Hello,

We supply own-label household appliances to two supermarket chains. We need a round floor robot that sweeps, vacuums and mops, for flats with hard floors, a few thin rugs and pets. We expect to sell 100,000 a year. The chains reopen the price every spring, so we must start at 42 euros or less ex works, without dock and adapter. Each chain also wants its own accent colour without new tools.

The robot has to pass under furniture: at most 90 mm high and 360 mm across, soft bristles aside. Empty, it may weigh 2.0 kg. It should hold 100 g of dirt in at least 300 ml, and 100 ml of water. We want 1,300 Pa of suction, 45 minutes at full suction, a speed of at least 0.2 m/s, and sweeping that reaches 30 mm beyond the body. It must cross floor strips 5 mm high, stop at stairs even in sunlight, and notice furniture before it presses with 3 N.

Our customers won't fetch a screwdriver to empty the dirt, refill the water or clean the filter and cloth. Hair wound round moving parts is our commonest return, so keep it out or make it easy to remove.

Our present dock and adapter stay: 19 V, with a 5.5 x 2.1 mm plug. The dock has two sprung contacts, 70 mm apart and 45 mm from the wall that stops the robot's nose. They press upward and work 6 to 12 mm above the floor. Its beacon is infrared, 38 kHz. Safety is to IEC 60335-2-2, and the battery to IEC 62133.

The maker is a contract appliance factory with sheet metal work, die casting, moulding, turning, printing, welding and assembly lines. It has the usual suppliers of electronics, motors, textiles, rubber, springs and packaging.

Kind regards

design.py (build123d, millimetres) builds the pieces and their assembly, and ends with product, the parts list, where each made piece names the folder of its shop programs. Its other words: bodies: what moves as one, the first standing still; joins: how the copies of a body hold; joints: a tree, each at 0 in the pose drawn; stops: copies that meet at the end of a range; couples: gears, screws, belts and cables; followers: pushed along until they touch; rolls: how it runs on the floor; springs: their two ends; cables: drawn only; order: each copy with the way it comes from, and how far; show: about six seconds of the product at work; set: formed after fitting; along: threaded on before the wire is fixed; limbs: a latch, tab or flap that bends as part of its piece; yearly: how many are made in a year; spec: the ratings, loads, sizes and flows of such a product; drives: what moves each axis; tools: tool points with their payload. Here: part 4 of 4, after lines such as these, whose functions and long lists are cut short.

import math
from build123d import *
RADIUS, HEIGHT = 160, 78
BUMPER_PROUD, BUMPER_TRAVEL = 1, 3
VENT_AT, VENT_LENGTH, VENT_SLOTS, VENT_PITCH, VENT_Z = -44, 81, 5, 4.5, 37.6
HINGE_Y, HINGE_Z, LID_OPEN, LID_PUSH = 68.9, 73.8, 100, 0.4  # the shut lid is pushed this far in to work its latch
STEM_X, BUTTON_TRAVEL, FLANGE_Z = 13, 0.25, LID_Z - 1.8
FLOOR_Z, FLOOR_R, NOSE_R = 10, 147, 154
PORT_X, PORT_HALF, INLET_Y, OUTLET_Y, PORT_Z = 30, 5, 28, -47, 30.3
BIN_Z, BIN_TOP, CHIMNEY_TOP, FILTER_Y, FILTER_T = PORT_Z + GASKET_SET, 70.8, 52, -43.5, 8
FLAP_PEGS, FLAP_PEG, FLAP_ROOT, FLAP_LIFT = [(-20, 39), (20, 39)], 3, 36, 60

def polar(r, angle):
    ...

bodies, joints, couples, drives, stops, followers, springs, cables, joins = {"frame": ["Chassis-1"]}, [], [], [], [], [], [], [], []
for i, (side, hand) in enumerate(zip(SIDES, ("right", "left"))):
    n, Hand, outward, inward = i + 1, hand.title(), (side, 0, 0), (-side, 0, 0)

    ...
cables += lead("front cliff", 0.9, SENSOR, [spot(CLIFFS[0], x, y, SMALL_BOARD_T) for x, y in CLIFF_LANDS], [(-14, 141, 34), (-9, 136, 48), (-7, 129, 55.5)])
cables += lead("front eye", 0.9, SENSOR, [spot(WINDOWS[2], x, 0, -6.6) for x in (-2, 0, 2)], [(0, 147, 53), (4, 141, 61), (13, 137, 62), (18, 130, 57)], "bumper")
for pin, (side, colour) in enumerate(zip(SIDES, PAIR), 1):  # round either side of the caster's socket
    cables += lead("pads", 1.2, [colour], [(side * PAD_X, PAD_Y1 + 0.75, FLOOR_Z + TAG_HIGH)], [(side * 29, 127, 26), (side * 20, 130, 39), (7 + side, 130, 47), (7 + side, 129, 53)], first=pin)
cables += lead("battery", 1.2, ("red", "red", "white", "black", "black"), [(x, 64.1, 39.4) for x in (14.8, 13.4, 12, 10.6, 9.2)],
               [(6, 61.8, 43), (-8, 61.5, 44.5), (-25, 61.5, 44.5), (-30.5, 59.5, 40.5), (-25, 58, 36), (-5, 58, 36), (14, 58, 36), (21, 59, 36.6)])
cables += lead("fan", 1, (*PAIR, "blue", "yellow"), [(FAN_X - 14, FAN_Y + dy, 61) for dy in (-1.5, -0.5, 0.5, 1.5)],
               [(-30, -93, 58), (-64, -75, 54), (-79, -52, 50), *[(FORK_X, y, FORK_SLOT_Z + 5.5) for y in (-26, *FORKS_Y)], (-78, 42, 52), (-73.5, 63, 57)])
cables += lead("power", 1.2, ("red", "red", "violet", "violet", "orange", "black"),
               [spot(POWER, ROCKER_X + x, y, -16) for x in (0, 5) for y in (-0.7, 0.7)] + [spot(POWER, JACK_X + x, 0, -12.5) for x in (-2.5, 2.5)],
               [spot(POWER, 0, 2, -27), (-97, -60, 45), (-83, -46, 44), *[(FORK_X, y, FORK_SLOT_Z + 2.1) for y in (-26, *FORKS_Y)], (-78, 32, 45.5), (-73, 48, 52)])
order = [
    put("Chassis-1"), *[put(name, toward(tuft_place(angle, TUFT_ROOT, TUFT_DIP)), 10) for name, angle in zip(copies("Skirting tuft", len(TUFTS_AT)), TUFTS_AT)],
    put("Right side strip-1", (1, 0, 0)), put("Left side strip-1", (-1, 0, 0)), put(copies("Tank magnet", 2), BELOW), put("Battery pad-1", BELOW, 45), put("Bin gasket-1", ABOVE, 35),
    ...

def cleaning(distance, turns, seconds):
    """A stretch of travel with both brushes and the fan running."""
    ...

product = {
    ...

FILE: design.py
    # Rails: the pack gives 11.1 V, 1.6 A in use and 3.3 A with every drive at its limit, through a 4 A fuse and the master switch; the leads "battery" and
    # "power" carry it on two 2 A contacts a pole. A step-down converter gives 3.3 V, 0.5 A, and a switch pulses a branch of that for the cliff sensors' emitters.
    # Charge: a 19 V adapter feeds the pads (lead "pads") or the jack (lead "power"), then diodes, a clamp and an LT3652. That holds 0.67 A, then 12.55 V,
    # and ends the charge by itself or on the pack's thermistor, whatever the controller and the master switch do. The adapter feeds the converter too.
    # Wheel motors, 1.1 A stalled: a DRV8871 each, limited to 0.43 A; they, their Hall encoders and the drop switches hang on the seven-core "wheel" leads.
    # Brush motors, 0.3 A stalled: one low-side switch with a shunt, leads "brush". Fan, 1.2 A and 1.6 A at most: its own driver, with PWM and tacho in the lead "fan".
    # Controller inputs: three cliff boards ("cliff"), read with the emitter on and off, so that daylight cancels; three dock receivers ("eye");
    # and on the board two light gates, two buttons, the gyro and the pack's volts ahead of the switch. There are no brakes; the master switch cuts all drives.
    # A dab of hot glue relieves each lead where it is soldered; it is not drawn
    "cables": cables,
    "order": order,
    "show": [{"move": {"start button": BUTTON_TRAVEL}, "seconds": 0.2}, {"move": {"start button": 0, "inlet flap": FLAP_LIFT}, "seconds": 0.2}, cleaning(400, 4, 1.6),
             {"move": {"bumper": BUMPER_TRAVEL}, "seconds": 0.2}, {"move": {"bumper": 0, "caster": 180}, "seconds": 0.4}, cleaning(150, 7, 1.1),
             {"move": {"lid": -LID_PUSH, "inlet flap": 0}, "seconds": 0.2}, {"move": {"lid": LID_OPEN}, "seconds": 0.8}, {"move": {"bin": 60}, "seconds": 0.6}, {"move": {"bin": 0}, "seconds": 0.5},
             {"move": {"lid": -LID_PUSH}, "seconds": 0.6}, {"move": {"lid": 0}, "seconds": 0.1}],
    "spec": {"size": [None, None, HEIGHT], "grams": 1800,
             "volts": 11.1, "watts": 18,  # 55 minutes at full suction, about three hours at the lowest
             "flows": [{"of": "air", "bar": 0.013, "in": [0, INLET_Y, FLOOR_Z], "out": [0, FILTER_Y + 2 * FILTER_T, CHIMNEY_TOP], "open": {"inlet flap": FLAP_LIFT}, "bore": 8},  # floor to filter
                       {"of": "air", "bar": 0.013, "in": [0, OUTLET_Y - 2, CHIMNEY_TOP], "out": [*polar(RADIUS - 0.8, VENT_AT), VENT_Z + 2 * VENT_PITCH], "bore": 1}]}}  # filter to the louvres' mouths
